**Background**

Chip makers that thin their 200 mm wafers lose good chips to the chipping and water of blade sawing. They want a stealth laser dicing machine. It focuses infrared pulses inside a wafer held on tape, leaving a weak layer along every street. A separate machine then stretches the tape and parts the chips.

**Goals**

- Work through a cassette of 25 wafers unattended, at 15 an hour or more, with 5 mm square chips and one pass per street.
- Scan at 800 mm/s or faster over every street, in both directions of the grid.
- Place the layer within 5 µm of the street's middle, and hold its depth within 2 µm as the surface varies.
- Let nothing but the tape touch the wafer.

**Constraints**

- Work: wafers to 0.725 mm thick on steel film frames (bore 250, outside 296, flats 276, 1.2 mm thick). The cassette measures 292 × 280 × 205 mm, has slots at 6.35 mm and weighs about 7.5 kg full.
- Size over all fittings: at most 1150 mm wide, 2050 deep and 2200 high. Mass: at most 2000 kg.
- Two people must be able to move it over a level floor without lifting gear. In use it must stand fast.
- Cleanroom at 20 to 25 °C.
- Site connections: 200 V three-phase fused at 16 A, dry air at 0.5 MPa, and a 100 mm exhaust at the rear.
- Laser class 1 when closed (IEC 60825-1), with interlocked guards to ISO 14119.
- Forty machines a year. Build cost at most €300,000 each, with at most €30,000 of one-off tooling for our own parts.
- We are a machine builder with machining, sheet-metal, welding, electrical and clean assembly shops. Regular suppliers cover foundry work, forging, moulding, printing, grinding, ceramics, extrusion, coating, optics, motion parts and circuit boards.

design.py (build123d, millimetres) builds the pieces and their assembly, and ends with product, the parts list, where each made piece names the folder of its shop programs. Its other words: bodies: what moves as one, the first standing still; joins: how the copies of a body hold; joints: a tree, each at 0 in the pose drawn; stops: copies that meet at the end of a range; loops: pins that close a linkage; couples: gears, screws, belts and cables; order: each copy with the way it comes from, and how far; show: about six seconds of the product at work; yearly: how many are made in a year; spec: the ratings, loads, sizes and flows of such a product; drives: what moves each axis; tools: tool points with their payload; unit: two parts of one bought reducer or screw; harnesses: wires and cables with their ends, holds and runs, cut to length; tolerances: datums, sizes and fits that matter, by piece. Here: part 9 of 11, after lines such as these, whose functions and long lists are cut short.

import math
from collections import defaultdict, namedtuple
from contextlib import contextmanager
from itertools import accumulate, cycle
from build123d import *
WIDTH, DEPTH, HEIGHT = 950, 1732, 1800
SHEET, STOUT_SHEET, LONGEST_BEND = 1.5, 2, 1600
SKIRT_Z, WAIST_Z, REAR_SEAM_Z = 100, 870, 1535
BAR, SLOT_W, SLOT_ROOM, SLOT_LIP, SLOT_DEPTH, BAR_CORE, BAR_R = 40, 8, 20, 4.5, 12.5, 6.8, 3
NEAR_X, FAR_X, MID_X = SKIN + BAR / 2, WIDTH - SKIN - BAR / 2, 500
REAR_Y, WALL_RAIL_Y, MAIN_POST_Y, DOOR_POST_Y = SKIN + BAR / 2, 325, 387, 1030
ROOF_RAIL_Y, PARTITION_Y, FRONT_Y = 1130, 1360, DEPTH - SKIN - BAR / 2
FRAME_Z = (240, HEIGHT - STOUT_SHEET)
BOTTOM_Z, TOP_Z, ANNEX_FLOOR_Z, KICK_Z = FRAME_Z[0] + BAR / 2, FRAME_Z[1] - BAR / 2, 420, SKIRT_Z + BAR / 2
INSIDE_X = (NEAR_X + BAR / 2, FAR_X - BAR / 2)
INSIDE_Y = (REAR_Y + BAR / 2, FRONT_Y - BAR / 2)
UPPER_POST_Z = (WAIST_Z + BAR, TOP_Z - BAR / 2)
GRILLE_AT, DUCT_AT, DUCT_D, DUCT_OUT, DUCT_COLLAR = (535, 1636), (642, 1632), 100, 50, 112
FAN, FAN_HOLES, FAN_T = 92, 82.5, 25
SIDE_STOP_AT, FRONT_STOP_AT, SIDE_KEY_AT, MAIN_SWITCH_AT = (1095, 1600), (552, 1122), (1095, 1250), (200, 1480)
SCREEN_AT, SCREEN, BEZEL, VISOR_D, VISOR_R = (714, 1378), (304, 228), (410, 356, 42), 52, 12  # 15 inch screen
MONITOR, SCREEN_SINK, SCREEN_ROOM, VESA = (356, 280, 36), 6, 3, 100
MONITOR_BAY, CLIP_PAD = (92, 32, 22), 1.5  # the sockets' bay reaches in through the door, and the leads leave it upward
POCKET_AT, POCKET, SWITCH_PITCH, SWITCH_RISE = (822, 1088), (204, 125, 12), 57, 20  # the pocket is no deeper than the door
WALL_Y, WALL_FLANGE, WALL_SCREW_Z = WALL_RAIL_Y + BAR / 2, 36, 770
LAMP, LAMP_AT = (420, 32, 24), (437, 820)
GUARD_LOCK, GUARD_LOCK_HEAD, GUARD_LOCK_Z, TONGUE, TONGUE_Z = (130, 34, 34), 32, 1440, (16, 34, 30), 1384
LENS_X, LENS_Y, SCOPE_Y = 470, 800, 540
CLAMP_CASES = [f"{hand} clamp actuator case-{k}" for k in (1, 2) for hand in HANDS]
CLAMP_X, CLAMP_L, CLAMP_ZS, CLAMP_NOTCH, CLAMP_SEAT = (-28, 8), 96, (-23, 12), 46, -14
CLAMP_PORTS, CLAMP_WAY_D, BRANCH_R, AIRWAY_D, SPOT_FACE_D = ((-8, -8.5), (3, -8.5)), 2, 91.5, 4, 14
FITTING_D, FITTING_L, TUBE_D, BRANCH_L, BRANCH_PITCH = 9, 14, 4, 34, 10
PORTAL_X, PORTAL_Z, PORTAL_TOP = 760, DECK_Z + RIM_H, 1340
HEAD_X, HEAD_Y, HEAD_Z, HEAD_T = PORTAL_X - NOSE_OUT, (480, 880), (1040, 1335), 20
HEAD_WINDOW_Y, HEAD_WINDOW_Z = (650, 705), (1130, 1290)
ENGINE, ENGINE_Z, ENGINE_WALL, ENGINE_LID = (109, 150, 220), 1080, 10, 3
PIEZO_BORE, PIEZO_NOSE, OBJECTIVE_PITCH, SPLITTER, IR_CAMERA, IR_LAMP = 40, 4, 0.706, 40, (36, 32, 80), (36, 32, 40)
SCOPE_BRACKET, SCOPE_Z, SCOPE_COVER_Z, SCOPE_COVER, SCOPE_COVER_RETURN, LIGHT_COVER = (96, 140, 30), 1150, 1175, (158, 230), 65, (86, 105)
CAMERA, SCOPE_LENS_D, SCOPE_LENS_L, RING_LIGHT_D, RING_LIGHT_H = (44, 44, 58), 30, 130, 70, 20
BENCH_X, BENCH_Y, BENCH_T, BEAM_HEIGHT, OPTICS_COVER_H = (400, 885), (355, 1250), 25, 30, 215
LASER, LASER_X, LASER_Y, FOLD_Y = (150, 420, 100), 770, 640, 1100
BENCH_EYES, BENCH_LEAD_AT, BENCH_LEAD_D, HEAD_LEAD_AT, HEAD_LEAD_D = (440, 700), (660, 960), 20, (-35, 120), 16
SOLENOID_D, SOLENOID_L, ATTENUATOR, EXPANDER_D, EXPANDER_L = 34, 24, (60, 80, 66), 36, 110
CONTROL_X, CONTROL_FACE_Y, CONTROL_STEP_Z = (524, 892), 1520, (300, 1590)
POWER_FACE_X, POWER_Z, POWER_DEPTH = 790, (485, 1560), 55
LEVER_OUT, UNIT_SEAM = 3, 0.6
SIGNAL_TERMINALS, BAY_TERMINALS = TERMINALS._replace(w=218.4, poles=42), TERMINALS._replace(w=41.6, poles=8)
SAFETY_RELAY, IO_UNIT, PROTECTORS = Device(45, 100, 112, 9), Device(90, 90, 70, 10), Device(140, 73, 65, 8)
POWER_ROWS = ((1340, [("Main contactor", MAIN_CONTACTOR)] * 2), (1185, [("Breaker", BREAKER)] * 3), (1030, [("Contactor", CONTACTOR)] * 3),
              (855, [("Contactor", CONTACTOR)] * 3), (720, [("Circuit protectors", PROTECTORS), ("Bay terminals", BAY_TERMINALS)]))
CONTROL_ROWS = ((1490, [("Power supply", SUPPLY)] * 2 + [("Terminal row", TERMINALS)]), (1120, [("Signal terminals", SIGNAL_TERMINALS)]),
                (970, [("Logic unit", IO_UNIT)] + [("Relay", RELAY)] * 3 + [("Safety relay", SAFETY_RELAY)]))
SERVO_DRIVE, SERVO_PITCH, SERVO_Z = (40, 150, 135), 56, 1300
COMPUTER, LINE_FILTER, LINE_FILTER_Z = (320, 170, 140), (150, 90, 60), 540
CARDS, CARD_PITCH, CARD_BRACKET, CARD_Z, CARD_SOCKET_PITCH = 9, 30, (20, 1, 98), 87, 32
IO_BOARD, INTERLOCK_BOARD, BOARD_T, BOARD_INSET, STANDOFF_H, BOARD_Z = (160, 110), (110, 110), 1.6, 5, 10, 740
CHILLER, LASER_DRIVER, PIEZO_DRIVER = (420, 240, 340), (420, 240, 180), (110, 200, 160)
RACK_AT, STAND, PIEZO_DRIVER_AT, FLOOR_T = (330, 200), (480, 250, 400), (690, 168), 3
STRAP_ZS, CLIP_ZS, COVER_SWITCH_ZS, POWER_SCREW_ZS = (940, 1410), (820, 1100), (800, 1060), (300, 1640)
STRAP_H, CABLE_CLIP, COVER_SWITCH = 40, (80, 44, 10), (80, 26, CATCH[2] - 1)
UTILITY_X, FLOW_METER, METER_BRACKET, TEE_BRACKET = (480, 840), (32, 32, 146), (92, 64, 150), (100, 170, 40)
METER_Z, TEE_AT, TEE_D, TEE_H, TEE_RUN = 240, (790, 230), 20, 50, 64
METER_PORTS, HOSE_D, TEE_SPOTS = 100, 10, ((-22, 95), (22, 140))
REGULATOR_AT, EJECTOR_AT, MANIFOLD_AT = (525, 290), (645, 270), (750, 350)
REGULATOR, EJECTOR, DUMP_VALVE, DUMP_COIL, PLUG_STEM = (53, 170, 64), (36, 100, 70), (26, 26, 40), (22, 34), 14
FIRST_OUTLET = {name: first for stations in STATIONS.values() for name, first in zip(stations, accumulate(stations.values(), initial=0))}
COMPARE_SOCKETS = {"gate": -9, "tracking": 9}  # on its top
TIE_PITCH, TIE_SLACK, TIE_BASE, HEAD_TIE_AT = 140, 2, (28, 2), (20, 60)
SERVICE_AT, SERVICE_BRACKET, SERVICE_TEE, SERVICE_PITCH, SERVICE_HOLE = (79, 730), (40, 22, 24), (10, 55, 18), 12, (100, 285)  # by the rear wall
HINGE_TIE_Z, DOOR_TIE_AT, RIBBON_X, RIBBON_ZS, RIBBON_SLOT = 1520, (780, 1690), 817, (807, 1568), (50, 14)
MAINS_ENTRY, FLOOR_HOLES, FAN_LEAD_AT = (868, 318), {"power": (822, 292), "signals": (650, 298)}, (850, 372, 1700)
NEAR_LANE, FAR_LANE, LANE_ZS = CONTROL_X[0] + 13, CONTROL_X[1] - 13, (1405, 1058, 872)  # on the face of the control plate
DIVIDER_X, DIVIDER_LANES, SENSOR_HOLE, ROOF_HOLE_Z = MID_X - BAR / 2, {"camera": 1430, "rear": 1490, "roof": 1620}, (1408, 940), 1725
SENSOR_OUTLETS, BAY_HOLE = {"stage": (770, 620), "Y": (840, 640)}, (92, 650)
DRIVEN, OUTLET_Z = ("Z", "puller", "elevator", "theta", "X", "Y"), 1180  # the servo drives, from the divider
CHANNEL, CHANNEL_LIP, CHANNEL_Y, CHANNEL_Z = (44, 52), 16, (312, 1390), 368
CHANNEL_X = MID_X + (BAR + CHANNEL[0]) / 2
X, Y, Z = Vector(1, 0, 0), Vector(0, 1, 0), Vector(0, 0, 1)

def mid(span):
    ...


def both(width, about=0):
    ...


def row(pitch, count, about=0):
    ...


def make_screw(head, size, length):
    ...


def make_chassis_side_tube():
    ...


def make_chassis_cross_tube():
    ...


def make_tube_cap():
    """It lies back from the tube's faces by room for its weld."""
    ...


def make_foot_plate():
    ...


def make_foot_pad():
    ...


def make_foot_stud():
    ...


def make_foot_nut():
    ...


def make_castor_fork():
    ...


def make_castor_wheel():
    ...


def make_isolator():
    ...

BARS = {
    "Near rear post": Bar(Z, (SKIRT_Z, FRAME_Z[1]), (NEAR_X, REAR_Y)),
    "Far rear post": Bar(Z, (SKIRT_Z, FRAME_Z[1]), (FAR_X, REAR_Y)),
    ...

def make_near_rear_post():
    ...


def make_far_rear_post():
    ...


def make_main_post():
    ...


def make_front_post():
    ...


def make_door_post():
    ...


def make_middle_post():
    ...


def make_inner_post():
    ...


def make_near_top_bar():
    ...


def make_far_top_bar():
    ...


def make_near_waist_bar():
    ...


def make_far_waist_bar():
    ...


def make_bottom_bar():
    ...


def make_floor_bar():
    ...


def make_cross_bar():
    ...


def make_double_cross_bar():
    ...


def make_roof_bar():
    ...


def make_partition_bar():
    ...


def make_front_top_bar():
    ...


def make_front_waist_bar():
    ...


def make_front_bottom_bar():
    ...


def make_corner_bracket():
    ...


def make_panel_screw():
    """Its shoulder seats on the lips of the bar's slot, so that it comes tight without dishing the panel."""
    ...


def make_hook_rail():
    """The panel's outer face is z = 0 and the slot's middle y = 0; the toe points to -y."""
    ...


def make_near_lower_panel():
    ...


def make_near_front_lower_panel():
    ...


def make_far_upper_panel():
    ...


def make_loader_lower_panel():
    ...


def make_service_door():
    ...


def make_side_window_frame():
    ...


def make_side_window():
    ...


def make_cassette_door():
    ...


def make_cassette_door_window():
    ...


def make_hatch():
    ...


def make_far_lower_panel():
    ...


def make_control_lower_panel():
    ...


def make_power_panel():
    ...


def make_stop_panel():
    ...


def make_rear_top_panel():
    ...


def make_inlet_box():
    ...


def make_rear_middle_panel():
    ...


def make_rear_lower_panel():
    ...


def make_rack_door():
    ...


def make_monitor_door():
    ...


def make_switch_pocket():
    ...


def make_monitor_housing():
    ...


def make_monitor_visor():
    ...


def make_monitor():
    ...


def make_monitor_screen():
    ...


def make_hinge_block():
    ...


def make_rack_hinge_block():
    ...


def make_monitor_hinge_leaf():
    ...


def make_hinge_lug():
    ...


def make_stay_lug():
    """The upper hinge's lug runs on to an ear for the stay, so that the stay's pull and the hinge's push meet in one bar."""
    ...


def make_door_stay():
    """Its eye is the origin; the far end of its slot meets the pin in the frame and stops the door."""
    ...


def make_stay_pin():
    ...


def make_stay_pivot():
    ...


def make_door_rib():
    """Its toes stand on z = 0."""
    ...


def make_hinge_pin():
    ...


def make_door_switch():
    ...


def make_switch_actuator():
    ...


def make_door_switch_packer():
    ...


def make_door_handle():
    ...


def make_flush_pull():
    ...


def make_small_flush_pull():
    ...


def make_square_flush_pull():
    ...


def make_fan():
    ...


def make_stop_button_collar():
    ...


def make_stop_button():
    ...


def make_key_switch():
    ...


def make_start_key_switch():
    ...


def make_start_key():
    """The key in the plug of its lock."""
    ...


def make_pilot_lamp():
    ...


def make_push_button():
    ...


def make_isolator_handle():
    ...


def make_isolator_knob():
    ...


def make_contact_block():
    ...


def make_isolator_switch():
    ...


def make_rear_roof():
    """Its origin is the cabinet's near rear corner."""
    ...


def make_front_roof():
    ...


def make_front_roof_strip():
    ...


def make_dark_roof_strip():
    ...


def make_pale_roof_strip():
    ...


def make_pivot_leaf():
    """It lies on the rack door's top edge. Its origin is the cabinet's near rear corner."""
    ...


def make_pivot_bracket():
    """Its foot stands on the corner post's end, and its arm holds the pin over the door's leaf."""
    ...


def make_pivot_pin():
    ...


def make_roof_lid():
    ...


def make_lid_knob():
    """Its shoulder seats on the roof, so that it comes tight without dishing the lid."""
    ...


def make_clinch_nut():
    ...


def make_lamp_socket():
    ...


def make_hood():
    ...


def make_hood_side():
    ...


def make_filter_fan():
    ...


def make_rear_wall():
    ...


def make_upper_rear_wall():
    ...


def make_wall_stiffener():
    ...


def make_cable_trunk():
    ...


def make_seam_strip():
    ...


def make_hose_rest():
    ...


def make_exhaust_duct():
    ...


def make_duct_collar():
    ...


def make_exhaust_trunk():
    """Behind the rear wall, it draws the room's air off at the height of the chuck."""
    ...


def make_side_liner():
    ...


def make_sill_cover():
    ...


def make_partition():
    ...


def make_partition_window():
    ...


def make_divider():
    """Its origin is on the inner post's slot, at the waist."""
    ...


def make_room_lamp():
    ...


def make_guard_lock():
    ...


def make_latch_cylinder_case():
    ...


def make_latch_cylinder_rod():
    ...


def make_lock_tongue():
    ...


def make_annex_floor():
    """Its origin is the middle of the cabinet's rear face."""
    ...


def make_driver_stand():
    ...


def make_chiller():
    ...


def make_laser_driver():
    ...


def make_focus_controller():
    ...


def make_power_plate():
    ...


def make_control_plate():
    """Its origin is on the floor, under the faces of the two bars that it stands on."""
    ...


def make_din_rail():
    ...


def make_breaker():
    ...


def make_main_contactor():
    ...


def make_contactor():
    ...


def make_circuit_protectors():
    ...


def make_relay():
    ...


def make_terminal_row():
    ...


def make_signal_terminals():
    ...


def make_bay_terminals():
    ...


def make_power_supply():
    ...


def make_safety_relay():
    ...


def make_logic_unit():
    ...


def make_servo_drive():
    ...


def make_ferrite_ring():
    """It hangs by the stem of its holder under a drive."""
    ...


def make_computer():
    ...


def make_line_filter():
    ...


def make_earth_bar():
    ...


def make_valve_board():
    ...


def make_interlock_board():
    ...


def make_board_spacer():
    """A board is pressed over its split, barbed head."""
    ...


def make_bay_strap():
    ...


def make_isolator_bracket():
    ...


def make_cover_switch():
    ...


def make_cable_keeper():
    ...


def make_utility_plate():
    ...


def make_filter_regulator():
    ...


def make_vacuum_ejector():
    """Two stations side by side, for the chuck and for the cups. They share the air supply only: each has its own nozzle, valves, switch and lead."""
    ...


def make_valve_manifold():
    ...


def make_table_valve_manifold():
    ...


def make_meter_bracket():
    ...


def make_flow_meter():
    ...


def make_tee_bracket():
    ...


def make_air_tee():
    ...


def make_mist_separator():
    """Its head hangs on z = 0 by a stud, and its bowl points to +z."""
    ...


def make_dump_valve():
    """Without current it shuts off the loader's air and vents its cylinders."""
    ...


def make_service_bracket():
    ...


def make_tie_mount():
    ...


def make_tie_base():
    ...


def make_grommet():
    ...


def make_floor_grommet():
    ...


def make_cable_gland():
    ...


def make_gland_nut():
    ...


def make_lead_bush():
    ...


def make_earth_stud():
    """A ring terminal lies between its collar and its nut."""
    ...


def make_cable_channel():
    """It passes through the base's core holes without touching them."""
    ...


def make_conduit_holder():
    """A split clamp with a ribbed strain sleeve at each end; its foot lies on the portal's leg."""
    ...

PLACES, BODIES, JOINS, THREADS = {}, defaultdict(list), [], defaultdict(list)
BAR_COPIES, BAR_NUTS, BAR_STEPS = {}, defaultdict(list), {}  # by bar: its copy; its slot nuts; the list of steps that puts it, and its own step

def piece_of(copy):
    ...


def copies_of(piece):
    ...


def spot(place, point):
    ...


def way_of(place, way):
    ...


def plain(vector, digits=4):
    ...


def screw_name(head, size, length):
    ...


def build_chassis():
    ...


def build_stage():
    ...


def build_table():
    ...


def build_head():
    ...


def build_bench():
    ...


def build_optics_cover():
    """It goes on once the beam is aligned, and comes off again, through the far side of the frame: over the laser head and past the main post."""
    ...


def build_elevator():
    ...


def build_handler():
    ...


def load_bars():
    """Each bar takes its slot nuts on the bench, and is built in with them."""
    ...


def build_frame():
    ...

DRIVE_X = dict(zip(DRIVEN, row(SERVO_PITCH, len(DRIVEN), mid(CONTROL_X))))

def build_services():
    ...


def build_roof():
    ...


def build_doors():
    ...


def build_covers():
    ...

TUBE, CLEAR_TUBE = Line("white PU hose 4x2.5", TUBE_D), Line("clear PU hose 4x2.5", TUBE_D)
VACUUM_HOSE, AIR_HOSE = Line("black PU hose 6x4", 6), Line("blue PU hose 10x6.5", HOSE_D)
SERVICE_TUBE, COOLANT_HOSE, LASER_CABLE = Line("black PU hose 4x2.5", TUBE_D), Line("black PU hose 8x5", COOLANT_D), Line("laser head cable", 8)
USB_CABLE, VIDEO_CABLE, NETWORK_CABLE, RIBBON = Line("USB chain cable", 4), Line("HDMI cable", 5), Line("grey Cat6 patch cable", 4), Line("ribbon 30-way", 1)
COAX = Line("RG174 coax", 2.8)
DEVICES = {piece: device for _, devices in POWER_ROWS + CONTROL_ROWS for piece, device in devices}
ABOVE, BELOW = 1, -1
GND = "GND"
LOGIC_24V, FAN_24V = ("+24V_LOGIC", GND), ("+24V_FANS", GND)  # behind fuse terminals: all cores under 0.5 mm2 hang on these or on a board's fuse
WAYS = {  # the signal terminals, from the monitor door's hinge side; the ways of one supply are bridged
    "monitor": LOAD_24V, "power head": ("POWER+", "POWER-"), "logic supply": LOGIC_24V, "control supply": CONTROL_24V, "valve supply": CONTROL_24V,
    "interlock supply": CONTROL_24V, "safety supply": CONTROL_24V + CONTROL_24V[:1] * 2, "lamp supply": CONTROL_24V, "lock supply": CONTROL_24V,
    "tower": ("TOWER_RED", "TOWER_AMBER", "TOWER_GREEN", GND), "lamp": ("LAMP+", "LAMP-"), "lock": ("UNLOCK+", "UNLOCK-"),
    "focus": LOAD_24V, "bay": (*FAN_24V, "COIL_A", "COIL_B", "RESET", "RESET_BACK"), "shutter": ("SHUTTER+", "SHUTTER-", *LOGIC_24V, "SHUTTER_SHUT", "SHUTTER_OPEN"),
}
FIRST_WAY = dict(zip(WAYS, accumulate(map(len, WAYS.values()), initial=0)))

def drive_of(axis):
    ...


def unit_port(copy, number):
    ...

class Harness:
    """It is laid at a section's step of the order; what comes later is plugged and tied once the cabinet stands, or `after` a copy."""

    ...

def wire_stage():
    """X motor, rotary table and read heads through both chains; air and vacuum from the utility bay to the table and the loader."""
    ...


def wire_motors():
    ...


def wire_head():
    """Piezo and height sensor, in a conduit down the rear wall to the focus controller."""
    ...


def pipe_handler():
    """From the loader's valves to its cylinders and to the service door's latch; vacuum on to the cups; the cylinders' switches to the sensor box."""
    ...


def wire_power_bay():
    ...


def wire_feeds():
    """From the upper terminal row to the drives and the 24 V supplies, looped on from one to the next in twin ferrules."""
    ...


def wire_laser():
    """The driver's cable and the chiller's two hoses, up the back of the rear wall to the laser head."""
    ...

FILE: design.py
def wire_cabinet():
    """Blue wires on the control plate: from the signal terminals to supplies, boards, logic unit and relays, and between these."""
    with Harness("Cabinet loom", "cabinet") as h:
        start, group = NEAR_LANE + 55, SIGNAL_TERMINALS.poles // 3
        top, upper, lower = [[h.sheet_tie(f"{name} {k}", "Control plate-1", (start + x, CONTROL_FACE_Y, z), X, Y) for k, x in enumerate(xs, 1)]
                             for name, z, xs in zip(("top", "upper", "lower"), LANE_ZS, ((0, 110), (0, 80, 160), (0, 80, 160)))]
        for lane, length in ((top, 110), (upper, 80), (lower, 80)):
            for before, behind in zip(lane, lane[1:]):
                h.run(before, length + TIE_SLACK, behind)
        side = h.on_plate("side", (NEAR_LANE, LANE_ZS[0] - 55), (NEAR_LANE, LANE_ZS[1] + 55))
        h.run(top[0], 90, side[0])
        h.run(side[-1], 90, upper[0])
        h.run(upper[0], 125, h.sheet_tie("side low", "Control plate-1", (NEAR_LANE, CONTROL_FACE_Y, mid(LANE_ZS[1:])), -Z, Y), 125, lower[0])
        for key, copy, side, count, first, length, hold in (
                ("load supply", "Power supply-1", BELOW, 4, 3, 140, top[1]), ("control supply", "Power supply-2", BELOW, 2, 5, 95, top[1]),
                ("ways 1", "Signal terminals-1", BELOW, group, 0, 54, upper[2]), ("ways 2", "Signal terminals-1", BELOW, group, group, 70, upper[1]),
                ("ways 3", "Signal terminals-1", BELOW, group, 2 * group, 60, upper[1]),
                ("logic in", "Logic unit-1", ABOVE, 10, 0, 76, upper[2]), ("logic out", "Logic unit-1", BELOW, 10, 0, 88, lower[2]),
                ("lamp contacts", "Relay-1", ABOVE, 4, 0, 90, upper[1]), ("lamp coil", "Relay-1", BELOW, 2, 0, 85, lower[2]),
                ("lock contacts", "Relay-2", ABOVE, 4, 0, 110, upper[2]), ("lock coil", "Relay-2", BELOW, 2, 0, 105, lower[2]),
                ("shutter contacts", "Relay-3", ABOVE, 2, 2, 80, upper[1]), ("shutter coil", "Relay-3", BELOW, 4, 0, 110, lower[0]),
                ("safety contacts", "Safety relay-1", ABOVE, 6, 0, 120, upper[1]), ("safety reset", "Safety relay-1", BELOW, 1, 4, 95, lower[0])):
            h.tail(h.poles(key, copy, side, count, first), length, hold)
        valves, lamp, interlock, shutter, status, enable = [h.tail(h.plug(f"{board} board", name), length, hold) for board, name, length, hold in (
            ("Valve", "24V in", 110, lower[1]), ("Valve", "Lamp relay", 200, lower[2]), ("Interlock", "24V in", 145, lower[1]),
            ("Interlock", "Shutter feed", 160, lower[0]), ("Interlock", "Status", 145, lower[1]), ("Interlock", "Drive enable", 140, lower[0]))]

        for name, first, count, end, pin, amps in (
                ("monitor", 0, 2, "load supply", 1, 1.1), ("focus", 0, 2, "load supply", 3, 2), ("control supply", 0, 2, "control supply", 1, 4),
                ("valve supply", 0, 2, valves, 1, 0.4), ("interlock supply", 0, 2, interlock, 1, 0.7), ("logic supply", 0, 2, "logic in", 1, 0.5),
                ("power head", 0, 2, "logic in", 3, 0.02), ("tower", 0, 4, "logic in", 5, 0.1), ("safety supply", 0, 4, "safety contacts", 1, 0.9),
                ("lamp supply", 0, 2, "lamp contacts", 1, 0.35), ("lamp", 0, 2, "lamp contacts", 3, 0.35),
                ("lock supply", 0, 2, "lock contacts", 1, 0.3), ("lock", 0, 2, "lock contacts", 3, 0.3),
                ("bay", 2, 2, "safety contacts", 5, 0.9), ("bay", 4, 1, "logic out", 5, 0.1), ("bay", 5, 1, "safety reset", 1, 0.1),
                ("shutter", 0, 2, "shutter contacts", 1, 0.4), ("shutter", 2, 2, "logic out", 6, 0.02), ("shutter", 4, 2, "logic in", 9, 0.01)):
            for k, net in enumerate(WAYS[name][first:first + count]):
                third, way = divmod(FIRST_WAY[name] + first + k, group)
                h.blue([net], (f"ways {third + 1}", way + 1), (end, pin + k), amps, 0.75 if amps > 1 else 0.5)
        h.blue(h.nets[status], (status, 1), ("logic out", 8), 0.01, 0.25)
        h.blue(h.nets[lamp], (lamp, 1), ("lamp coil", 1), mm2=0.25)
        h.blue(h.nets[shutter], (shutter, 1), ("shutter coil", 3), 0.4, 0.25)
        h.blue(("UNLOCK", GND), ("logic out", 1), ("lock coil", 1))
        h.blue(("OPEN_SHUTTER", GND), ("logic out", 3), ("shutter coil", 1))

        drives = [h.drive_plug(axis, "safe off", "pluggable 3.81 3") for axis in DRIVEN]  # both door channels, looped on from drive to drive
        h.run(top[0], 235, drives[0])
        for before, behind in zip(drives, drives[1:]):
            h.run(before, 85, behind)
        for before, behind in zip([enable, *drives], drives):
            h.blue(h.nets[enable], (before, 1), (behind, 1), mm2=0.25)
    for name, first, length, mm2 in (("Safety relay", 0, 135, 0.5), ("Safety contacts", 5, 150, 0.25)):
        with Harness(f"{name} link", "cabinet") as h:
            plug = h.plug("Interlock board", name)
            h.run(plug, length, h.poles("relay", "Safety relay-1", BELOW, 4, first))
            h.blue(h.nets[plug], (plug, 1), ("relay", 1), mm2=mm2)


def wire_computer():
    """From the computer to drives and logic unit, and in spiral wrap across the hinge to the monitor door."""
    door_y, drive_y = DEPTH - SHEET - CLIP_PAD, CONTROL_FACE_Y + SERVO_DRIVE[2]
    with Harness("Computer loom", "cabinet") as h:
        side = h.on_plate("side", (FAR_LANE, 1470), (FAR_LANE, 920))
        h.run(h.fork("cards", (FAR_LANE - 5, CONTROL_FACE_Y + 125, CONTROL_STEP_Z[1] + 20), (1, -1, -3)), 200, side[0])
        h.line(NETWORK_CABLE, h.tail(h.card("logic card", "RJ45", 6, -1), 145, "cards"), h.tail(h.end("logic", "Logic unit-1", "RJ45", (-28, 0, IO_UNIT.d - LEVER_OUT), Z, row=X), 295, side[2]))
        forks = [h.fork(f"{axis} fork", (x + 25, drive_y + 50, SERVO_Z + 40), X) for axis, x in list(DRIVE_X.items())[1:-1]]
        for before, behind in zip(forks, forks[1:]):
            h.run(before, SERVO_PITCH + 1, behind)
        forks.append(h.fork("drives", (FAR_LANE, drive_y - 10, SERVO_Z + 110), (0, -1, 1)))
        h.run(forks[-2], 120, forks[-1], 150, side[0])
        for k, (axis, fork, length, tail) in enumerate(zip(DRIVEN, forks[:1] + forks, (205, 215, 230, 175, 185, 205), (110, 52, 52, 52, 52, 140))):
            h.line(NETWORK_CABLE, h.tail(h.card(f"{axis} card", "RJ45", 4 + k // 3, k % 3 - 1), length, "cards"), h.tail(h.drive_plug(axis, "network", "RJ45"), tail, fork))
        h.mounts("hinge post", "door")
        h.clip("screen", "Monitor door-1", (SCREEN_AT[0], door_y, 1610), -Z, -Y)
        h.clip("door corner", "Monitor door-1", (FAR_LANE - 65, door_y, 1535), X, -Y)
        down = h.lane("door side", h.clip, "Monitor door-1", (FAR_LANE, door_y, 1460), (FAR_LANE, door_y, 1220), -Y)
        across = h.lane("door low", h.clip, "Monitor door-1", (POCKET_AT[0], door_y, 1168), (FRONT_STOP_AT[0] + 70, door_y, 1168), -Y)
        h.run(side[0], 230, "hinge post", 300, "door", 120, "screen", cover="white spiral")
        h.run("screen", 145, "door corner", 115, down[0])
        h.run(down[-1], 90, across[0])
        sockets = {by: h.tail(h.end(f"monitor {by}", "Monitor-1", by, (u, VESA + MONITOR_BAY[1] / 2, 10 - MONITOR_BAY[2]), Y, row=X), length, "screen")
                   for by, u, length in zip(("HDMI", "USB-B", "Micro-Fit 2"), row(28, 3), (105, 105, 125))}
        h.line(VIDEO_CABLE, h.tail(h.card("video", "HDMI", 6, 1), 175, "cards"), sockets["HDMI"])
        h.line(USB_CABLE, h.tail(h.card("touch", "USB-A", 6, 0), 160, "cards"), sockets["USB-B"])
        h.signal(h.tail(h.ways("monitor"), 135, side[2]), sockets["Micro-Fit 2"], 1.1, 0.5)
        boards = h.on_plate("boards", *[(x, RIBBON_ZS[0] + 30) for x in (FAR_LANE - 95, mid(CONTROL_X) - 15)])
        h.run(side[-1], 145, boards[0])
        h.signal(h.tail(h.plug("Interlock board", "Front stop"), 110, boards[-1]), h.tail(h.contacts("stop", 6), 105, across[-1]))
        panel = h.tail(h.plug("Valve board", "Operator panel"), 155, boards[0])
        for key, number, length, hold in (("key", 3, 120, down[-1]), ("lamp", 4, 135, down[-1]), ("start", 5, 110, across[0])):
            h.tail(h.contacts(key, number), length, hold)
        for pin, (net, last) in enumerate(zip(h.nets[panel], (("lamp", 1), ("lamp", 2), ("start", 1), ("key", 1), ("key", 2))), 1):
            h.blue([net], (panel, pin), last, mm2=0.25)
        h.blue([GND], ("key", 3), ("start", 2), mm2=0.25)


def wire_ribbon():
    """From the valve board through a slot, up the back of the control plate and out again to the computer's I/O port."""
    (low, high), back_y = RIBBON_ZS, CONTROL_FACE_Y - STOUT_SHEET
    with Harness("I/O ribbon", "cabinet") as h:
        board = h.plug("Valve board", "I/O card", exit=plain(Z))
        port = h.end("port", "Computer-1", "IDC 2x15", (RIBBON_X - mid(CONTROL_X), COMPUTER[1] / 2, 20), Y, row=X, exit=-Z)
        zs = (900, 1060, 1260, 1420)
        clamps = [h.clip(f"clamp {k}", "Control plate-1", (RIBBON_X, back_y, z), Z, -Y) for k, z in enumerate(zs, 1)]
        for key in clamps:
            h.holds[key]["row"] = plain(X)
        between = [stop for key, below, above in zip(clamps[1:], zs, zs[1:]) for stop in (above - below, key)]
        h.run(board, 142, (RIBBON_X, CONTROL_FACE_Y + 24, low), (RIBBON_X, back_y - 5, low), clamps[0], *between,
              242, (RIBBON_X, back_y - 12, high), (RIBBON_X, h.ends[port]["at"][1] + 4, high), port, dressed=True)
        h.line(RIBBON, board, port)


def wire_roof():
    """Door switches, guard lock, side stop button, service key, room lamp and the signal tower's socket."""
    lane_y, land_x, under_z, post_ys = DIVIDER_LANES["roof"], NEAR_X + 11, UPPER_POST_Z[1], both(2 * BAR, DOOR_POST_Y)
    with Harness("Roof loom", "roof") as h:
        riser = h.on_divider("roof", 790, ROOF_HOLE_Z - 115)
        roof = h.lane("roof", h.clip, "Front roof-1", *[(x, lane_y, FRAME_Z[1]) for x in (DIVIDER_X - 110, INSIDE_X[0] + 70)], -Z)
        bar = h.lane("top bar", h.clip, "Near top bar-1", *[(land_x, y, under_z) for y in (lane_y - 90, ROOF_RAIL_Y + 60)], -Z)
        across = h.lane("roof bar", h.clip, BAR_COPIES["Roof bar"], *[(x, ROOF_RAIL_Y - 11, under_z) for x in (INSIDE_X[0] + 65, LAMP_AT[0] - 60)], -Z)
        post = h.lane("post", h.clip, "Door post-1", *[(land_x + 5, post_ys[1], z) for z in (under_z - 70, SIDE_KEY_AT[1] + 110)], Y)
        lock = h.lane("lock", h.clip, "Door post-1", *[(land_x, post_ys[0], z) for z in (under_z - 90, GUARD_LOCK_Z + 140)], -Y)
        h.run(h.fork("board", (NEAR_LANE, lane_y - 10, BOARD_Z - 25), -X), 100, riser[0])
        h.run(riser[-1], 280, (DIVIDER_X + 35, lane_y, ROOF_HOLE_Z - 40), (DIVIDER_X, lane_y, ROOF_HOLE_Z), roof[0])
        h.run(roof[-1], 150, bar[0])
        h.run(bar[-1], 120, across[0])
        h.run(bar[-1], 155, post[0])
        h.run(bar[-1], 170, h.clip("post top", "Door post-1", (INSIDE_X[0], DOOR_POST_Y, under_z - 20), -Y, X))
        h.run("post top", 105, lock[0])
        h.run(h.fork("terminals", (NEAR_LANE + 30, lane_y - 10, CONTROL_ROWS[1][0] + 15), -X), 120, riser[3])
        contacts, solenoid = [h.tail(h.end(key, "Guard lock-1", "lead", (u, GUARD_LOCK[0] / 2, GUARD_LOCK[2] / 2), Y), 85, lock[-1]) for key, u in (("lock contacts", -6), ("lock solenoid", 6))]
        for name, length, end in (
                ("Monitor door", 160, h.tail(h.door_switch("monitor switch", 4, -1), 240, riser[-1])), ("Cassette door", 125, h.tail(h.door_switch("cassette switch", 3), 180, roof[0])),
                ("Service door", 105, h.tail(h.door_switch("service switch", 1, 1), 140, "post top")), ("Guard lock", 90, contacts),
                ("Side stop", 165, h.tail(h.contacts("stop", 1), 100, post[0])), ("Service key", 155, h.tail(h.contacts("key", 2), 115, post[-1]))):
            h.signal(h.tail(h.plug("Interlock board", name), length, "board"), end)
        for name, length, end, amps in (
                ("tower", 168, h.tail(h.end("tower", "Lamp socket-1", "JST XH 4", (0, 0, 0), -Z, row=X), 170, roof[0]), 0.1), ("lock", 143, solenoid, 0.3),
                ("lamp", 151, h.tail(h.end("lamp", "Room lamp-1", "lead", (LAMP[0] / 2, 0, LAMP[2] - 8), X), 135, across[-1]), 0.35)):
            h.signal(h.tail(h.ways(name), length, "terminals"), end, amps, 0.5 if amps > 0.1 else 0.25)


def wire_rear():
    """Through the base's channel to the rear bays: rack door and cover switches, laser driver, focus controller, and the power bay's 24 V."""
    (hole_x, hole_y), floor_z, annex_y = FLOOR_HOLES["signals"], ANNEX_FLOOR_Z + BAR / 2 + FLOOR_T, BARS["Annex bar"].at[0]
    with Harness("Rear loom", "cabinet") as h:
        riser = h.on_divider("rear", 600, 1560)
        rear, front = [h.tie(f"channel {name}", "Cable channel-1", (CHANNEL_X + CHANNEL[0] / 2 - SHEET, y, CHANNEL_Z + 11), Y, -X) for name, y in (("rear", CHANNEL_Y[0] + 15), ("front", CHANNEL_Y[1] - 12))]
        h.run(rear, 1055, front, **{"in": "Cable channel-1"})
        h.run(front, 295, riser[0])
        h.run(h.fork("board", (NEAR_LANE - 15, CONTROL_FACE_Y + 50, BOARD_Z - 50), (-2, -1, -1)), 140, riser[0])
        h.run(h.fork("terminals", (NEAR_LANE - 15, CONTROL_FACE_Y + 50, CONTROL_ROWS[1][0] - 15), (-2, -1, -1)), 145, riser[3])
        h.run(h.fork("cards", (NEAR_LANE - 10, CONTROL_FACE_Y + 80, CONTROL_STEP_Z[1] + 40), (1, 1, 0)), 160, riser[-1])
        under = h.lane("annex bar", h.clip, BAR_COPIES["Annex bar"], *[(x, annex_y - 11, ANNEX_FLOOR_Z - BAR / 2) for x in (MID_X - 40, INSIDE_X[0] + 25)], -Z)
        h.run(rear, 155, under[0])
        h.run(rear, 200, (hole_x, hole_y, floor_z), h.fork("rack", (hole_x, hole_y, floor_z + 60), Z))
        stand = h.lane("stand", h.clip, "Driver stand-1", *[(RACK_AT[0] + STAND[0] / 2, RACK_AT[1] + STAND[1] / 2 - 20, floor_z + z) for z in (190, 330)], X)
        h.run("rack", 165, stand[0])
        h.run("rack", 155, h.clip("focus top", "Focus controller-1", (PIEZO_DRIVER_AT[0] - 42, PIEZO_DRIVER_AT[1] + 70, floor_z + PIEZO_DRIVER[2]), -Y, Z))
        h.run("focus top", 280, (POWER_FACE_X, *BAY_HOLE), h.fork("bay", (POWER_FACE_X + 50, *BAY_HOLE), X))
        post = h.lane("post", h.clip, "Far rear post-1", *[(FAR_X - 11, INSIDE_Y[0], z) for z in (COVER_SWITCH_ZS[0] - 70, COVER_SWITCH_ZS[1] - 70)], Y)
        h.run("bay", 120, post[0])
        covers = [h.tail(h.end(f"cover switch {k}", f"Cover switch-{k}", "lead", (0, COVER_SWITCH[1] / 2, 5), Y), 95, hold) for k, hold in ((1, post[0]), (2, post[-1]))]
        release, laser = [h.tail(h.end(key, "Laser driver-1", by, (LASER_DRIVER[0] / 2, y, 30), X, row=Y), length, stand[-1]) for key, by, y, length in (("release", "M8 3", 100, 120), ("laser", "USB-B", 10, 165))]
        supply, focus = [h.tail(h.end(key, "Focus controller-1", by, (x, -35, PIEZO_DRIVER[2]), Z, row=Y), length, "focus top") for key, by, x, length in (("focus supply", "Micro-Fit 2", -42, 125), ("focus", "USB-B", -15, 135))]
        coolant = h.tail(h.end("coolant", "Chiller-1", "M8 4", (CHILLER[0] / 2, 20, 130), X, row=Y), 190, "rack")
        for name, length, end in (("Rack door", 135, h.tail(h.door_switch("rack switch", 2), 140, under[-1])), ("Lower cover", 175, covers[0]), ("Upper cover", 170, covers[1]),
                                  ("Laser release", 85, release), ("Chiller", 75, coolant)):
            h.signal(h.tail(h.plug("Interlock board", name), length, "board"), end)
        h.signal(h.tail(h.ways("focus"), 172, "terminals"), supply, 1.7, 0.5)
        h.signal(h.tail(h.ways("bay"), 152, "terminals"), h.tail(h.poles("bay terminals", "Bay terminals-1", BELOW, 6), 225, "bay"), 1.8, 0.5)
        for level, length, end in ((-1, 145, laser), (0, 155, focus)):
            h.line(USB_CABLE, h.tail(h.card(f"{end} card", "USB-A", 2, level), length, "cards"), end)

        # At set places of its scale, the X drive switches the beam and starts the height tracking
        tops = [h.clip(f"{axis} drive top", drive_of(axis), (DRIVE_X[axis], CONTROL_FACE_Y + SERVO_DRIVE[2] - 9, SERVO_Z + SERVO_DRIVE[1] / 2), X, Z) for axis in ("Z", "elevator")]
        h.run(riser[5], 235, tops[0], 2 * SERVO_PITCH + TIE_SLACK, tops[1])
        for name, length, end in (
                ("gate", 175, h.tail(h.end("gate", "Laser driver-1", "SMA", (LASER_DRIVER[0] / 2, -25, 30), X), 195, stand[-1])),
                ("tracking", 160, h.tail(h.end("tracking", "Focus controller-1", "SMA", (15, -35, PIEZO_DRIVER[2]), Z), 165, "focus top"))):
            socket = h.end(f"{name} output", drive_of("X"), "SMA", (COMPARE_SOCKETS[name], SERVO_DRIVE[1] / 2, SERVO_DRIVE[2] - 9), Y)
            h.ends[socket]["keyed"] = "labelled"
            h.line(COAX, h.tail(socket, length, tops[1]), end)


def wire_coils():
    """Each channel of the safety relay holds in one main contactor and one contactor of each branch. The fans run with the 24 V."""
    pitch = POWER_ROWS[0][0] - POWER_ROWS[1][0]  # the ties lie between the rows
    with Harness("Coil loom", "cabinet") as h:
        across = h.lane("across", h.sheet_tie, "Power plate-1", *[(POWER_FACE_X, y, mid([z for z, _ in POWER_ROWS[3:]])) for y in (230, 120)], X)
        side = [h.sheet_tie(f"side {k}", "Power plate-1", (POWER_FACE_X + 40, INSIDE_Y[0] + STOUT_SHEET, z), Z, Y) for k, z in enumerate(row(pitch, 4, POWER_ROWS[1][0]), 1)]
        for before, behind in zip(side, side[1:]):
            h.run(before, pitch + TIE_SLACK, behind)
        h.run(h.poles("terminals", "Bay terminals-1", ABOVE, 8), 80, across[0])
        h.run(across[-1], 210, side[0])
        for channel, pins, first, hold, length in (("A", (3, 7), 1, side[1], 115), ("B", (4, 8), 4, side[0], 260)):
            coils = [h.end(copy, copy, "ferrule", (0, DEVICES[piece_of(copy)].h / 2, 20), Y, pitch=20, row=X)
                     for copy in (f"Main contactor-{first // 3 + 1}", *(f"Contactor-{first + k}" for k in range(3)))]
            h.run(side[-1], length, coils[0])
            for before, free, behind in zip([hold, *coils[1:]], (105, 105, 105), coils[1:]):
                h.run(before, free, behind)
            for k, (net, pin) in enumerate(zip((f"COIL_{channel}", GND), pins), 1):
                for before, behind in zip([("terminals", pin)] * 2 + [(coil, k) for coil in coils[1:]], coils):
                    h.blue([net], before, (behind, k), 0.6)
        mirrors = [("terminals", 5), *((f"Main contactor-{k}", pin) for k in (1, 2) for pin in (3, 4)), ("terminals", 6)]
        for net, first, last in zip(("RESET", "RESET_LINK", "RESET_BACK"), mirrors[::2], mirrors[1::2]):  # a welded main contactor bars the reset
            h.blue([net], first, last)
        bar = h.lane("seam bar", h.clip, BAR_COPIES["Rear seam bar"], *[(x, INSIDE_Y[0], REAR_SEAM_Z + 31) for x in (DUCT_AT[0] + 100, DUCT_AT[0] - 30)], Y)
        h.run(side[-1], 235, bar[0])
        for k, length, hold in ((1, 130, bar[-1]), (2, 165, bar[0])):
            h.blue(FAN_24V, ("terminals", 1), (h.tail(h.end(f"fan {k}", f"Fan-{k}", "JST XH 2", (0, 0, FAN_T), Z, row=X), length, hold), 1), 0.13, 0.25)


def wire_cameras():
    """Cameras, their lamps and the attenuator, under the bench to the computer."""
    lane_x, bush = LENS_X + HEAD_LEAD_AT[0], PLACES["Lead bush-1"]
    with Harness("Camera loom", "bench") as h:
        h.mounts("head loop")
        bench = h.lane("bench", h.clip, "Optics bench-1", *[(lane_x, y, PORTAL_TOP) for y in (mid(HEAD_WINDOW_Y) + 60, FOLD_Y - 10)], -Z)
        h.run("head loop", 61, bench[0])
        riser = h.on_divider("camera", 1440, 1570)
        h.run(bench[-1], 175, h.clip("bench end", "Optics bench-1", (MID_X + 35, BENCH_Y[1] - 38, PORTAL_TOP), Y, -Z), 295, (MID_X + 35, PARTITION_Y, PORTAL_TOP + 10), riser[0])
        h.run(riser[-1], 225, h.fork("cards", (NEAR_LANE - 15, CONTROL_FACE_Y + 70, CONTROL_STEP_Z[1] + CARD_Z), (1, 2, 0), "Computer-1"))
        h.holds["bush"] = {"by": "Lead bush-1", "at": plain(spot(bush, -Z * ENGINE_WALL / 3)), "along": plain(way_of(bush, Z))}
        h.run("bush", 190, "head loop")
        plate = h.lane("head plate", h.clip, "Head plate-1", *[(HEAD_X - HEAD_T, SCOPE_Y + 15, SCOPE_Z + z) for z in (70, 110)], -X)
        h.run(plate[-1], 240, "head loop")
        cross = h.clip("bench hole", "Optics bench-1", (BENCH_LEAD_AT[0] - 90, BENCH_LEAD_AT[1], PORTAL_TOP), -X, -Z)
        h.run(cross, 215, bench[-1])
        for level, length, end in (
                (1, 90, h.tail(h.end("infrared camera", "Infrared camera-1", "micro USB", (-10, 0, IR_CAMERA[2]), Z, row=X), 140, "bush")),
                (0, 85, h.tail(h.end("camera", "Alignment camera-1", "micro USB", (0, 0, CAMERA[2]), Z, row=X), 190, "head loop")),
                (-1, 90, h.tail(h.end("attenuator", "Attenuator-1", "USB-B", (-ATTENUATOR[0] / 2, -20, 45), -X, row=Y), 205, (BENCH_LEAD_AT[0] - 4, BENCH_LEAD_AT[1], PORTAL_TOP + BENCH_T / 2), cross))):
            h.line(USB_CABLE, h.tail(h.card(f"{end} card", "USB-A", 0, level), length, "cards"), end)
        for level, length, net, end in (
                (1, 120, "INFRARED", h.tail(h.end("infrared lamp", "Infrared lamp-1", "JST XH 2", (-10, 0, IR_LAMP[2]), Z, row=X), 95, "bush")),
                (0, 115, "RING", h.tail(h.end("ring light", "Ring light-1", "lead", (0, -RING_LIGHT_D / 2, RING_LIGHT_H / 2), -Y), 215, (HEAD_X - HEAD_T - 32, SCOPE_Y + 10, SCOPE_Z), plate[0]))):
            h.signal(h.tail(h.card(f"{end} card", "Micro-Fit 2", 1, level), length, "cards"), end, 0.17, kind="chain cable", nets=(f"{net}+", f"{net}-"))
        for key in ("infrared camera", "infrared lamp"):  # before the head's lid goes on
            h.ends[key]["after"] = "Height sensor-1"


def hose(name, section, line, first, length, last, *points):
    """From one fitting to another, each as (copy, mouth, way out) in its own coordinates."""
    with Harness(name, section) as h:
        h.run(h.end("from", first[0], "fitting", *first[1:]), length, *points, h.end("to", last[0], "fitting", *last[1:]))
        h.line(line, "from", "to")


def pipe_air():
    """Each pair of branch fittings opens and shuts the two clamps beside it. Shop air passes regulator, mist separator and the first
    flow meter to the tees; the second meter reads what the ejector and the loader take."""
    for half in (0, 1):
        for clamp, side, lengths in ((2 * half + 1, 1, (89, 150)), (2 * half + 2, -1, (135, 98))):
            case = CLAMP_CASES[clamp - 1]
            for branch, (name, (x, z), length) in enumerate(zip(("shut", "release"), CLAMP_PORTS, lengths), 2 * half + 1):
                hose(f"Clamp {clamp} {name} tube", "clamps", TUBE, (f"Branch fitting-{branch}", (-side * BRANCH_PITCH / 2, 0, BRANCH_L), Z), length,
                     (case, (x, side * (CLAMP_NOTCH - 1) / 2, z), Y * side), *[spot(PLACES[case], (x, side * (CLAMP_L / 2 + ahead), z)) for ahead in (8, 2, -5)])
    branch, ahead, back = [(way * (TEE_RUN / 2 - inset) + Z * TEE_H, way) for way, inset in ((X, PLUG_STEM), (Y, 0), (-Y, 0))]
    supply_in, supply_out, branch_in, branch_out = [(meter, (0, FLOW_METER[1], z), Y) for meter in copies_of("Flow meter") for z in both(METER_PORTS)]
    for name, first, length, last, *points in (
            ("Separator hose", unit_port("Filter regulator-1", 1), 320, unit_port("Mist separator-1", 0)),
            ("Meter hose", unit_port("Mist separator-1", 1), 330, supply_in, (FAR_X - 60, 245, 150)), ("Tee hose", supply_out, 127, ("Air tee-2", *branch)),
            ("Loop hose", ("Air tee-2", *ahead), 295, branch_in, (TEE_AT[0] + 50, 290, 215)),
            ("Branch hose", branch_out, 270, ("Air tee-1", *back), (TEE_AT[0] + 70, 175, 322), (TEE_AT[0] + 10, 250, 325)),
            ("Ejector hose", ("Air tee-1", *ahead), 131, unit_port("Vacuum ejector-1", 0)),
            ("Manifold hose", ("Air tee-2", *back), 370, unit_port("Table valve manifold-1", -1), (TEE_AT[0] + 20, 122, 345), (TEE_AT[0] + 80, 135, 400), (FAR_X - 10, 90, 355))):
        hose(name, "cabinet", AIR_HOSE, first, length, last, *points)
    with Harness("Gauge tubes", "cabinet") as h:  # to test couplings at the service door, where the clamps' two pressures and the chuck's vacuum are read
        x, z = SERVICE_HOLE
        behind = h.lane("behind", h.clip, "Rear wall-1", (MID_X - 20, WALL_Y, z), (x + 80, WALL_Y, z), -Y)
        riser = h.lane("riser", h.clip, "Rear wall-1", *[(SERVICE_AT[0], WALL_Y + SHEET, z + rise) for rise in (110, 330)], Y)
        h.run(h.fork("valves", (MANIFOLD_AT[0] - 60, WALL_Y - 120, z + 30), (-2, 2, -1)), 280, behind[0])
        h.run(behind[-1], 185, (x, WALL_Y, z + 5), riser[0])
        for k, (source, number, length) in enumerate((("Table valve manifold-1", FIRST_OUTLET["shut"] + 1, 130), ("Table valve manifold-1", FIRST_OUTLET["release"] + 1, 130), ("Vacuum ejector-1", 3, 120)), 1):
            h.line(SERVICE_TUBE, h.tail(h.port(f"gauge port {k}", source, number), length, "valves"),
                   h.tail(h.end(f"tee {k}", f"Service tee-{k}", "fitting", (0, 0, SERVICE_TEE[1]), Z), 64, riser[-1]))
    with Harness("Inlet hose", "cabinet") as h:
        h.ends["supply"] = {"by": "open", "at": [REGULATOR_AT[0] - 110, INSIDE_Y[0] + 35, SKIRT_Z], "out": [0, 0, 1]}
        h.run("supply", 240, h.port("regulator", "Filter regulator-1", 0))
        h.line(AIR_HOSE, "supply", "regulator")


def build_wiring():
    for wire in (wire_stage, wire_motors, wire_head, wire_laser, wire_power_bay, wire_feeds, wire_cabinet, wire_computer, wire_ribbon, wire_roof,
                 wire_rear, wire_coils, wire_cameras, pipe_handler, pipe_air):
        wire()


for build in (build_chassis, build_stage, build_table, build_elevator, build_handler, build_head, build_bench,
              build_frame, build_services, build_roof, build_optics_cover, build_doors, build_covers, load_bars, build_wiring):
    build()


def placed(piece, part):
    return [PLACES[copy] * part for copy in copies_of(piece)]


def placed_screws(head, size, length):
    return placed(screw_name(head, size, length), make_screw(head, size, length))


if __name__ == "__main__":
    assembly = Compound(children=[
        *placed("Chassis side tube", make_chassis_side_tube()),  # Chassis side tube
        *placed("Chassis cross tube", make_chassis_cross_tube()),  # Chassis cross tube
        *placed("Tube cap", make_tube_cap()),  # Tube cap
        *placed("Foot plate", make_foot_plate()),  # Foot plate
        *placed("Foot pad", make_foot_pad()),  # Foot pad
        *placed("Foot stud", make_foot_stud()),  # Foot stud
        *placed("Foot nut", make_foot_nut()),  # Foot nut
        *placed("Castor fork", make_castor_fork()),  # Castor fork
        *placed("Castor wheel", make_castor_wheel()),  # Castor wheel
        *placed("Isolator", make_isolator()),  # Isolator
        *placed("Near rear post", make_near_rear_post()),  # Near rear post
        *placed("Far rear post", make_far_rear_post()),  # Far rear post
        *placed("Main post", make_main_post()),  # Main post
        *placed("Front post", make_front_post()),  # Front post
        *placed("Door post", make_door_post()),  # Door post
        *placed("Middle post", make_middle_post()),  # Middle post
        *placed("Inner post", make_inner_post()),  # Inner post
        *placed("Near top bar", make_near_top_bar()),  # Near top bar
        *placed("Far top bar", make_far_top_bar()),  # Far top bar
        *placed("Near waist bar", make_near_waist_bar()),  # Near waist bar
        *placed("Far waist bar", make_far_waist_bar()),  # Far waist bar
        *placed("Bottom bar", make_bottom_bar()),  # Bottom bar
        *placed("Floor bar", make_floor_bar()),  # Floor bar
        *placed("Cross bar", make_cross_bar()),  # Cross bar
        *placed("Double cross bar", make_double_cross_bar()),  # Double cross bar
        *placed("Roof bar", make_roof_bar()),  # Roof bar
        *placed("Partition bar", make_partition_bar()),  # Partition bar
        *placed("Front top bar", make_front_top_bar()),  # Front top bar

        *placed("Front waist bar", make_front_waist_bar()),  # Front waist bar
        *placed("Front bottom bar", make_front_bottom_bar()),  # Front bottom bar
        *placed("Corner bracket", make_corner_bracket()),  # Corner bracket
        *placed("Panel screw", make_panel_screw()),  # Panel screw
        *placed("Hook rail", make_hook_rail()),  # Hook rail
        *placed("Near lower panel", make_near_lower_panel()),  # Near lower panel
        *placed("Near front lower panel", make_near_front_lower_panel()),  # Near front lower panel
        *placed("Far upper panel", make_far_upper_panel()),  # Far upper panel
        *placed("Loader lower panel", make_loader_lower_panel()),  # Loader lower panel
        *placed("Service door", make_service_door()),  # Service door
        *placed("Side window frame", make_side_window_frame()),  # Side window frame
        *placed("Side window", make_side_window()),  # Side window
        *placed("Cassette door", make_cassette_door()),  # Cassette door
        *placed("Cassette door window", make_cassette_door_window()),  # Cassette door window
        *placed("Hatch", make_hatch()),  # Hatch
        *placed("Far lower panel", make_far_lower_panel()),  # Far lower panel
        *placed("Control lower panel", make_control_lower_panel()),  # Control lower panel
        *placed("Power panel", make_power_panel()),  # Power panel
        *placed("Stop panel", make_stop_panel()),  # Stop panel
        *placed("Rear top panel", make_rear_top_panel()),  # Rear top panel
        *placed("Inlet box", make_inlet_box()),  # Inlet box
        *placed("Rear middle panel", make_rear_middle_panel()),  # Rear middle panel
        *placed("Rear lower panel", make_rear_lower_panel()),  # Rear lower panel
        *placed("Rack door", make_rack_door()),  # Rack door
        *placed("Monitor door", make_monitor_door()),  # Monitor door
        *placed("Switch pocket", make_switch_pocket()),  # Switch pocket
        *placed("Monitor housing", make_monitor_housing()),  # Monitor housing
        *placed("Monitor visor", make_monitor_visor()),  # Monitor visor
        *placed("Monitor", make_monitor()),  # Monitor
        *placed("Monitor screen", make_monitor_screen()),  # Monitor screen
        *placed("Hinge block", make_hinge_block()),  # Hinge block
        *placed("Rack hinge block", make_rack_hinge_block()),  # Rack hinge block
        *placed("Monitor hinge leaf", make_monitor_hinge_leaf()),  # Monitor hinge leaf
        *placed("Hinge lug", make_hinge_lug()),  # Hinge lug
        *placed("Stay lug", make_stay_lug()),  # Stay lug
        *placed("Hinge pin", make_hinge_pin()),  # Hinge pin
        *placed("Door stay", make_door_stay()),  # Door stay
        *placed("Stay pin", make_stay_pin()),  # Stay pin
        *placed("Stay pivot", make_stay_pivot()),  # Stay pivot
        *placed("Door rib", make_door_rib()),  # Door rib
        *placed("Door switch", make_door_switch()),  # Door switch
        *placed("Switch actuator", make_switch_actuator()),  # Switch actuator
        *placed("Door switch packer", make_door_switch_packer()),  # Door switch packer
        *placed("Door handle", make_door_handle()),  # Door handle
        *placed("Flush pull", make_flush_pull()),  # Flush pull
        *placed("Small flush pull", make_small_flush_pull()),  # Small flush pull
        *placed("Square flush pull", make_square_flush_pull()),  # Square flush pull
        *placed("Fan", make_fan()),  # Fan
        *placed("Stop button collar", make_stop_button_collar()),  # Stop button collar
        *placed("Stop button", make_stop_button()),  # Stop button
        *placed("Key switch", make_key_switch()),  # Key switch
        *placed("Start key switch", make_start_key_switch()),  # Start key switch
        *placed("Start key", make_start_key()),  # Start key
        *placed("Pilot lamp", make_pilot_lamp()),  # Pilot lamp
        *placed("Push button", make_push_button()),  # Push button
        *placed("Isolator handle", make_isolator_handle()),  # Isolator handle
        *placed("Isolator knob", make_isolator_knob()),  # Isolator knob
        *placed("Contact block", make_contact_block()),  # Contact block
        *placed("Isolator switch", make_isolator_switch()),  # Isolator switch
        *placed("Rear roof", make_rear_roof()),  # Rear roof
        *placed("Front roof", make_front_roof()),  # Front roof
        *placed("Front roof strip", make_front_roof_strip()),  # Front roof strip
        *placed("Dark roof strip", make_dark_roof_strip()),  # Dark roof strip
        *placed("Pale roof strip", make_pale_roof_strip()),  # Pale roof strip
        *placed("Pivot leaf", make_pivot_leaf()),  # Pivot leaf
        *placed("Pivot bracket", make_pivot_bracket()),  # Pivot bracket
        *placed("Pivot pin", make_pivot_pin()),  # Pivot pin
        *placed("Roof lid", make_roof_lid()),  # Roof lid
        *placed("Lid knob", make_lid_knob()),  # Lid knob
        *placed("Clinch nut", make_clinch_nut()),  # Clinch nut
        *placed("Lamp socket", make_lamp_socket()),  # Lamp socket
        *placed("Hood", make_hood()),  # Hood
        *placed("Hood side", make_hood_side()),  # Hood side
        *placed("Filter fan", make_filter_fan()),  # Filter fan
        *placed("Rear wall", make_rear_wall()),  # Rear wall
        *placed("Upper rear wall", make_upper_rear_wall()),  # Upper rear wall
        *placed("Wall stiffener", make_wall_stiffener()),  # Wall stiffener
        *placed("Cable trunk", make_cable_trunk()),  # Cable trunk
        *placed("Seam strip", make_seam_strip()),  # Seam strip
        *placed("Hose rest", make_hose_rest()),  # Hose rest
        *placed("Exhaust duct", make_exhaust_duct()),  # Exhaust duct
        *placed("Duct collar", make_duct_collar()),  # Duct collar
        *placed("Exhaust trunk", make_exhaust_trunk()),  # Exhaust trunk
        *placed("Side liner", make_side_liner()),  # Side liner
        *placed("Sill cover", make_sill_cover()),  # Sill cover
        *placed("Partition", make_partition()),  # Partition
        *placed("Partition window", make_partition_window()),  # Partition window
        *placed("Divider", make_divider()),  # Divider
        *placed("Room lamp", make_room_lamp()),  # Room lamp
        *placed("Guard lock", make_guard_lock()),  # Guard lock
        *placed("Latch cylinder case", make_latch_cylinder_case()),  # Latch cylinder case
        *placed("Latch cylinder rod", make_latch_cylinder_rod()),  # Latch cylinder rod
        *placed("Lock tongue", make_lock_tongue()),  # Lock tongue
        *placed("Annex floor", make_annex_floor()),  # Annex floor
        *placed("Driver stand", make_driver_stand()),  # Driver stand
        *placed("Chiller", make_chiller()),  # Chiller
        *placed("Laser driver", make_laser_driver()),  # Laser driver
        *placed("Focus controller", make_focus_controller()),  # Focus controller
        *placed("Power plate", make_power_plate()),  # Power plate
        *placed("Control plate", make_control_plate()),  # Control plate
        *placed("DIN rail", make_din_rail()),  # DIN rail
        *placed("Breaker", make_breaker()),  # Breaker
        *placed("Main contactor", make_main_contactor()),  # Main contactor
        *placed("Contactor", make_contactor()),  # Contactor
        *placed("Circuit protectors", make_circuit_protectors()),  # Circuit protectors
        *placed("Relay", make_relay()),  # Relay
        *placed("Terminal row", make_terminal_row()),  # Terminal row
        *placed("Signal terminals", make_signal_terminals()),  # Signal terminals
        *placed("Bay terminals", make_bay_terminals()),  # Bay terminals
        *placed("Power supply", make_power_supply()),  # Power supply
        *placed("Safety relay", make_safety_relay()),  # Safety relay
        *placed("Logic unit", make_logic_unit()),  # Logic unit
        *placed("Servo drive", make_servo_drive()),  # Servo drive
        *placed("Ferrite ring", make_ferrite_ring()),  # Ferrite ring
        *placed("Computer", make_computer()),  # Computer
        *placed("Line filter", make_line_filter()),  # Line filter
        *placed("Earth bar", make_earth_bar()),  # Earth bar
        *placed("Valve board", make_valve_board()),  # Valve board
        *placed("Interlock board", make_interlock_board()),  # Interlock board
        *placed("Board spacer", make_board_spacer()),  # Board spacer
        *placed("Bay strap", make_bay_strap()),  # Bay strap
        *placed("Isolator bracket", make_isolator_bracket()),  # Isolator bracket
        *placed("Cover switch", make_cover_switch()),  # Cover switch
        *placed("Cable keeper", make_cable_keeper()),  # Cable keeper
        *placed("Tie mount", make_tie_mount()),  # Tie mount
        *placed("Tie base", make_tie_base()),  # Tie base
        *placed("Grommet", make_grommet()),  # Grommet
        *placed("Floor grommet", make_floor_grommet()),  # Floor grommet
        *placed("Cable gland", make_cable_gland()),  # Cable gland
        *placed("Gland nut", make_gland_nut()),  # Gland nut
        *placed("Lead bush", make_lead_bush()),  # Lead bush
        *placed("Earth stud", make_earth_stud()),  # Earth stud
        *placed("Cable channel", make_cable_channel()),  # Cable channel
        *placed("Conduit holder", make_conduit_holder()),  # Conduit holder
        *placed("Utility plate", make_utility_plate()),  # Utility plate
        *placed("Filter regulator", make_filter_regulator()),  # Filter regulator
        *placed("Vacuum ejector", make_vacuum_ejector()),  # Vacuum ejector
        *placed("Valve manifold", make_valve_manifold()),  # Valve manifold
        *placed("Table valve manifold", make_table_valve_manifold()),  # Table valve manifold
        *placed("Meter bracket", make_meter_bracket()),  # Meter bracket
        *placed("Flow meter", make_flow_meter()),  # Flow meter
        *placed("Tee bracket", make_tee_bracket()),  # Tee bracket
        *placed("Air tee", make_air_tee()),  # Air tee
        *placed("Mist separator", make_mist_separator()),  # Mist separator
        *placed("Dump valve", make_dump_valve()),  # Dump valve
        *placed("Service bracket", make_service_bracket()),  # Service bracket
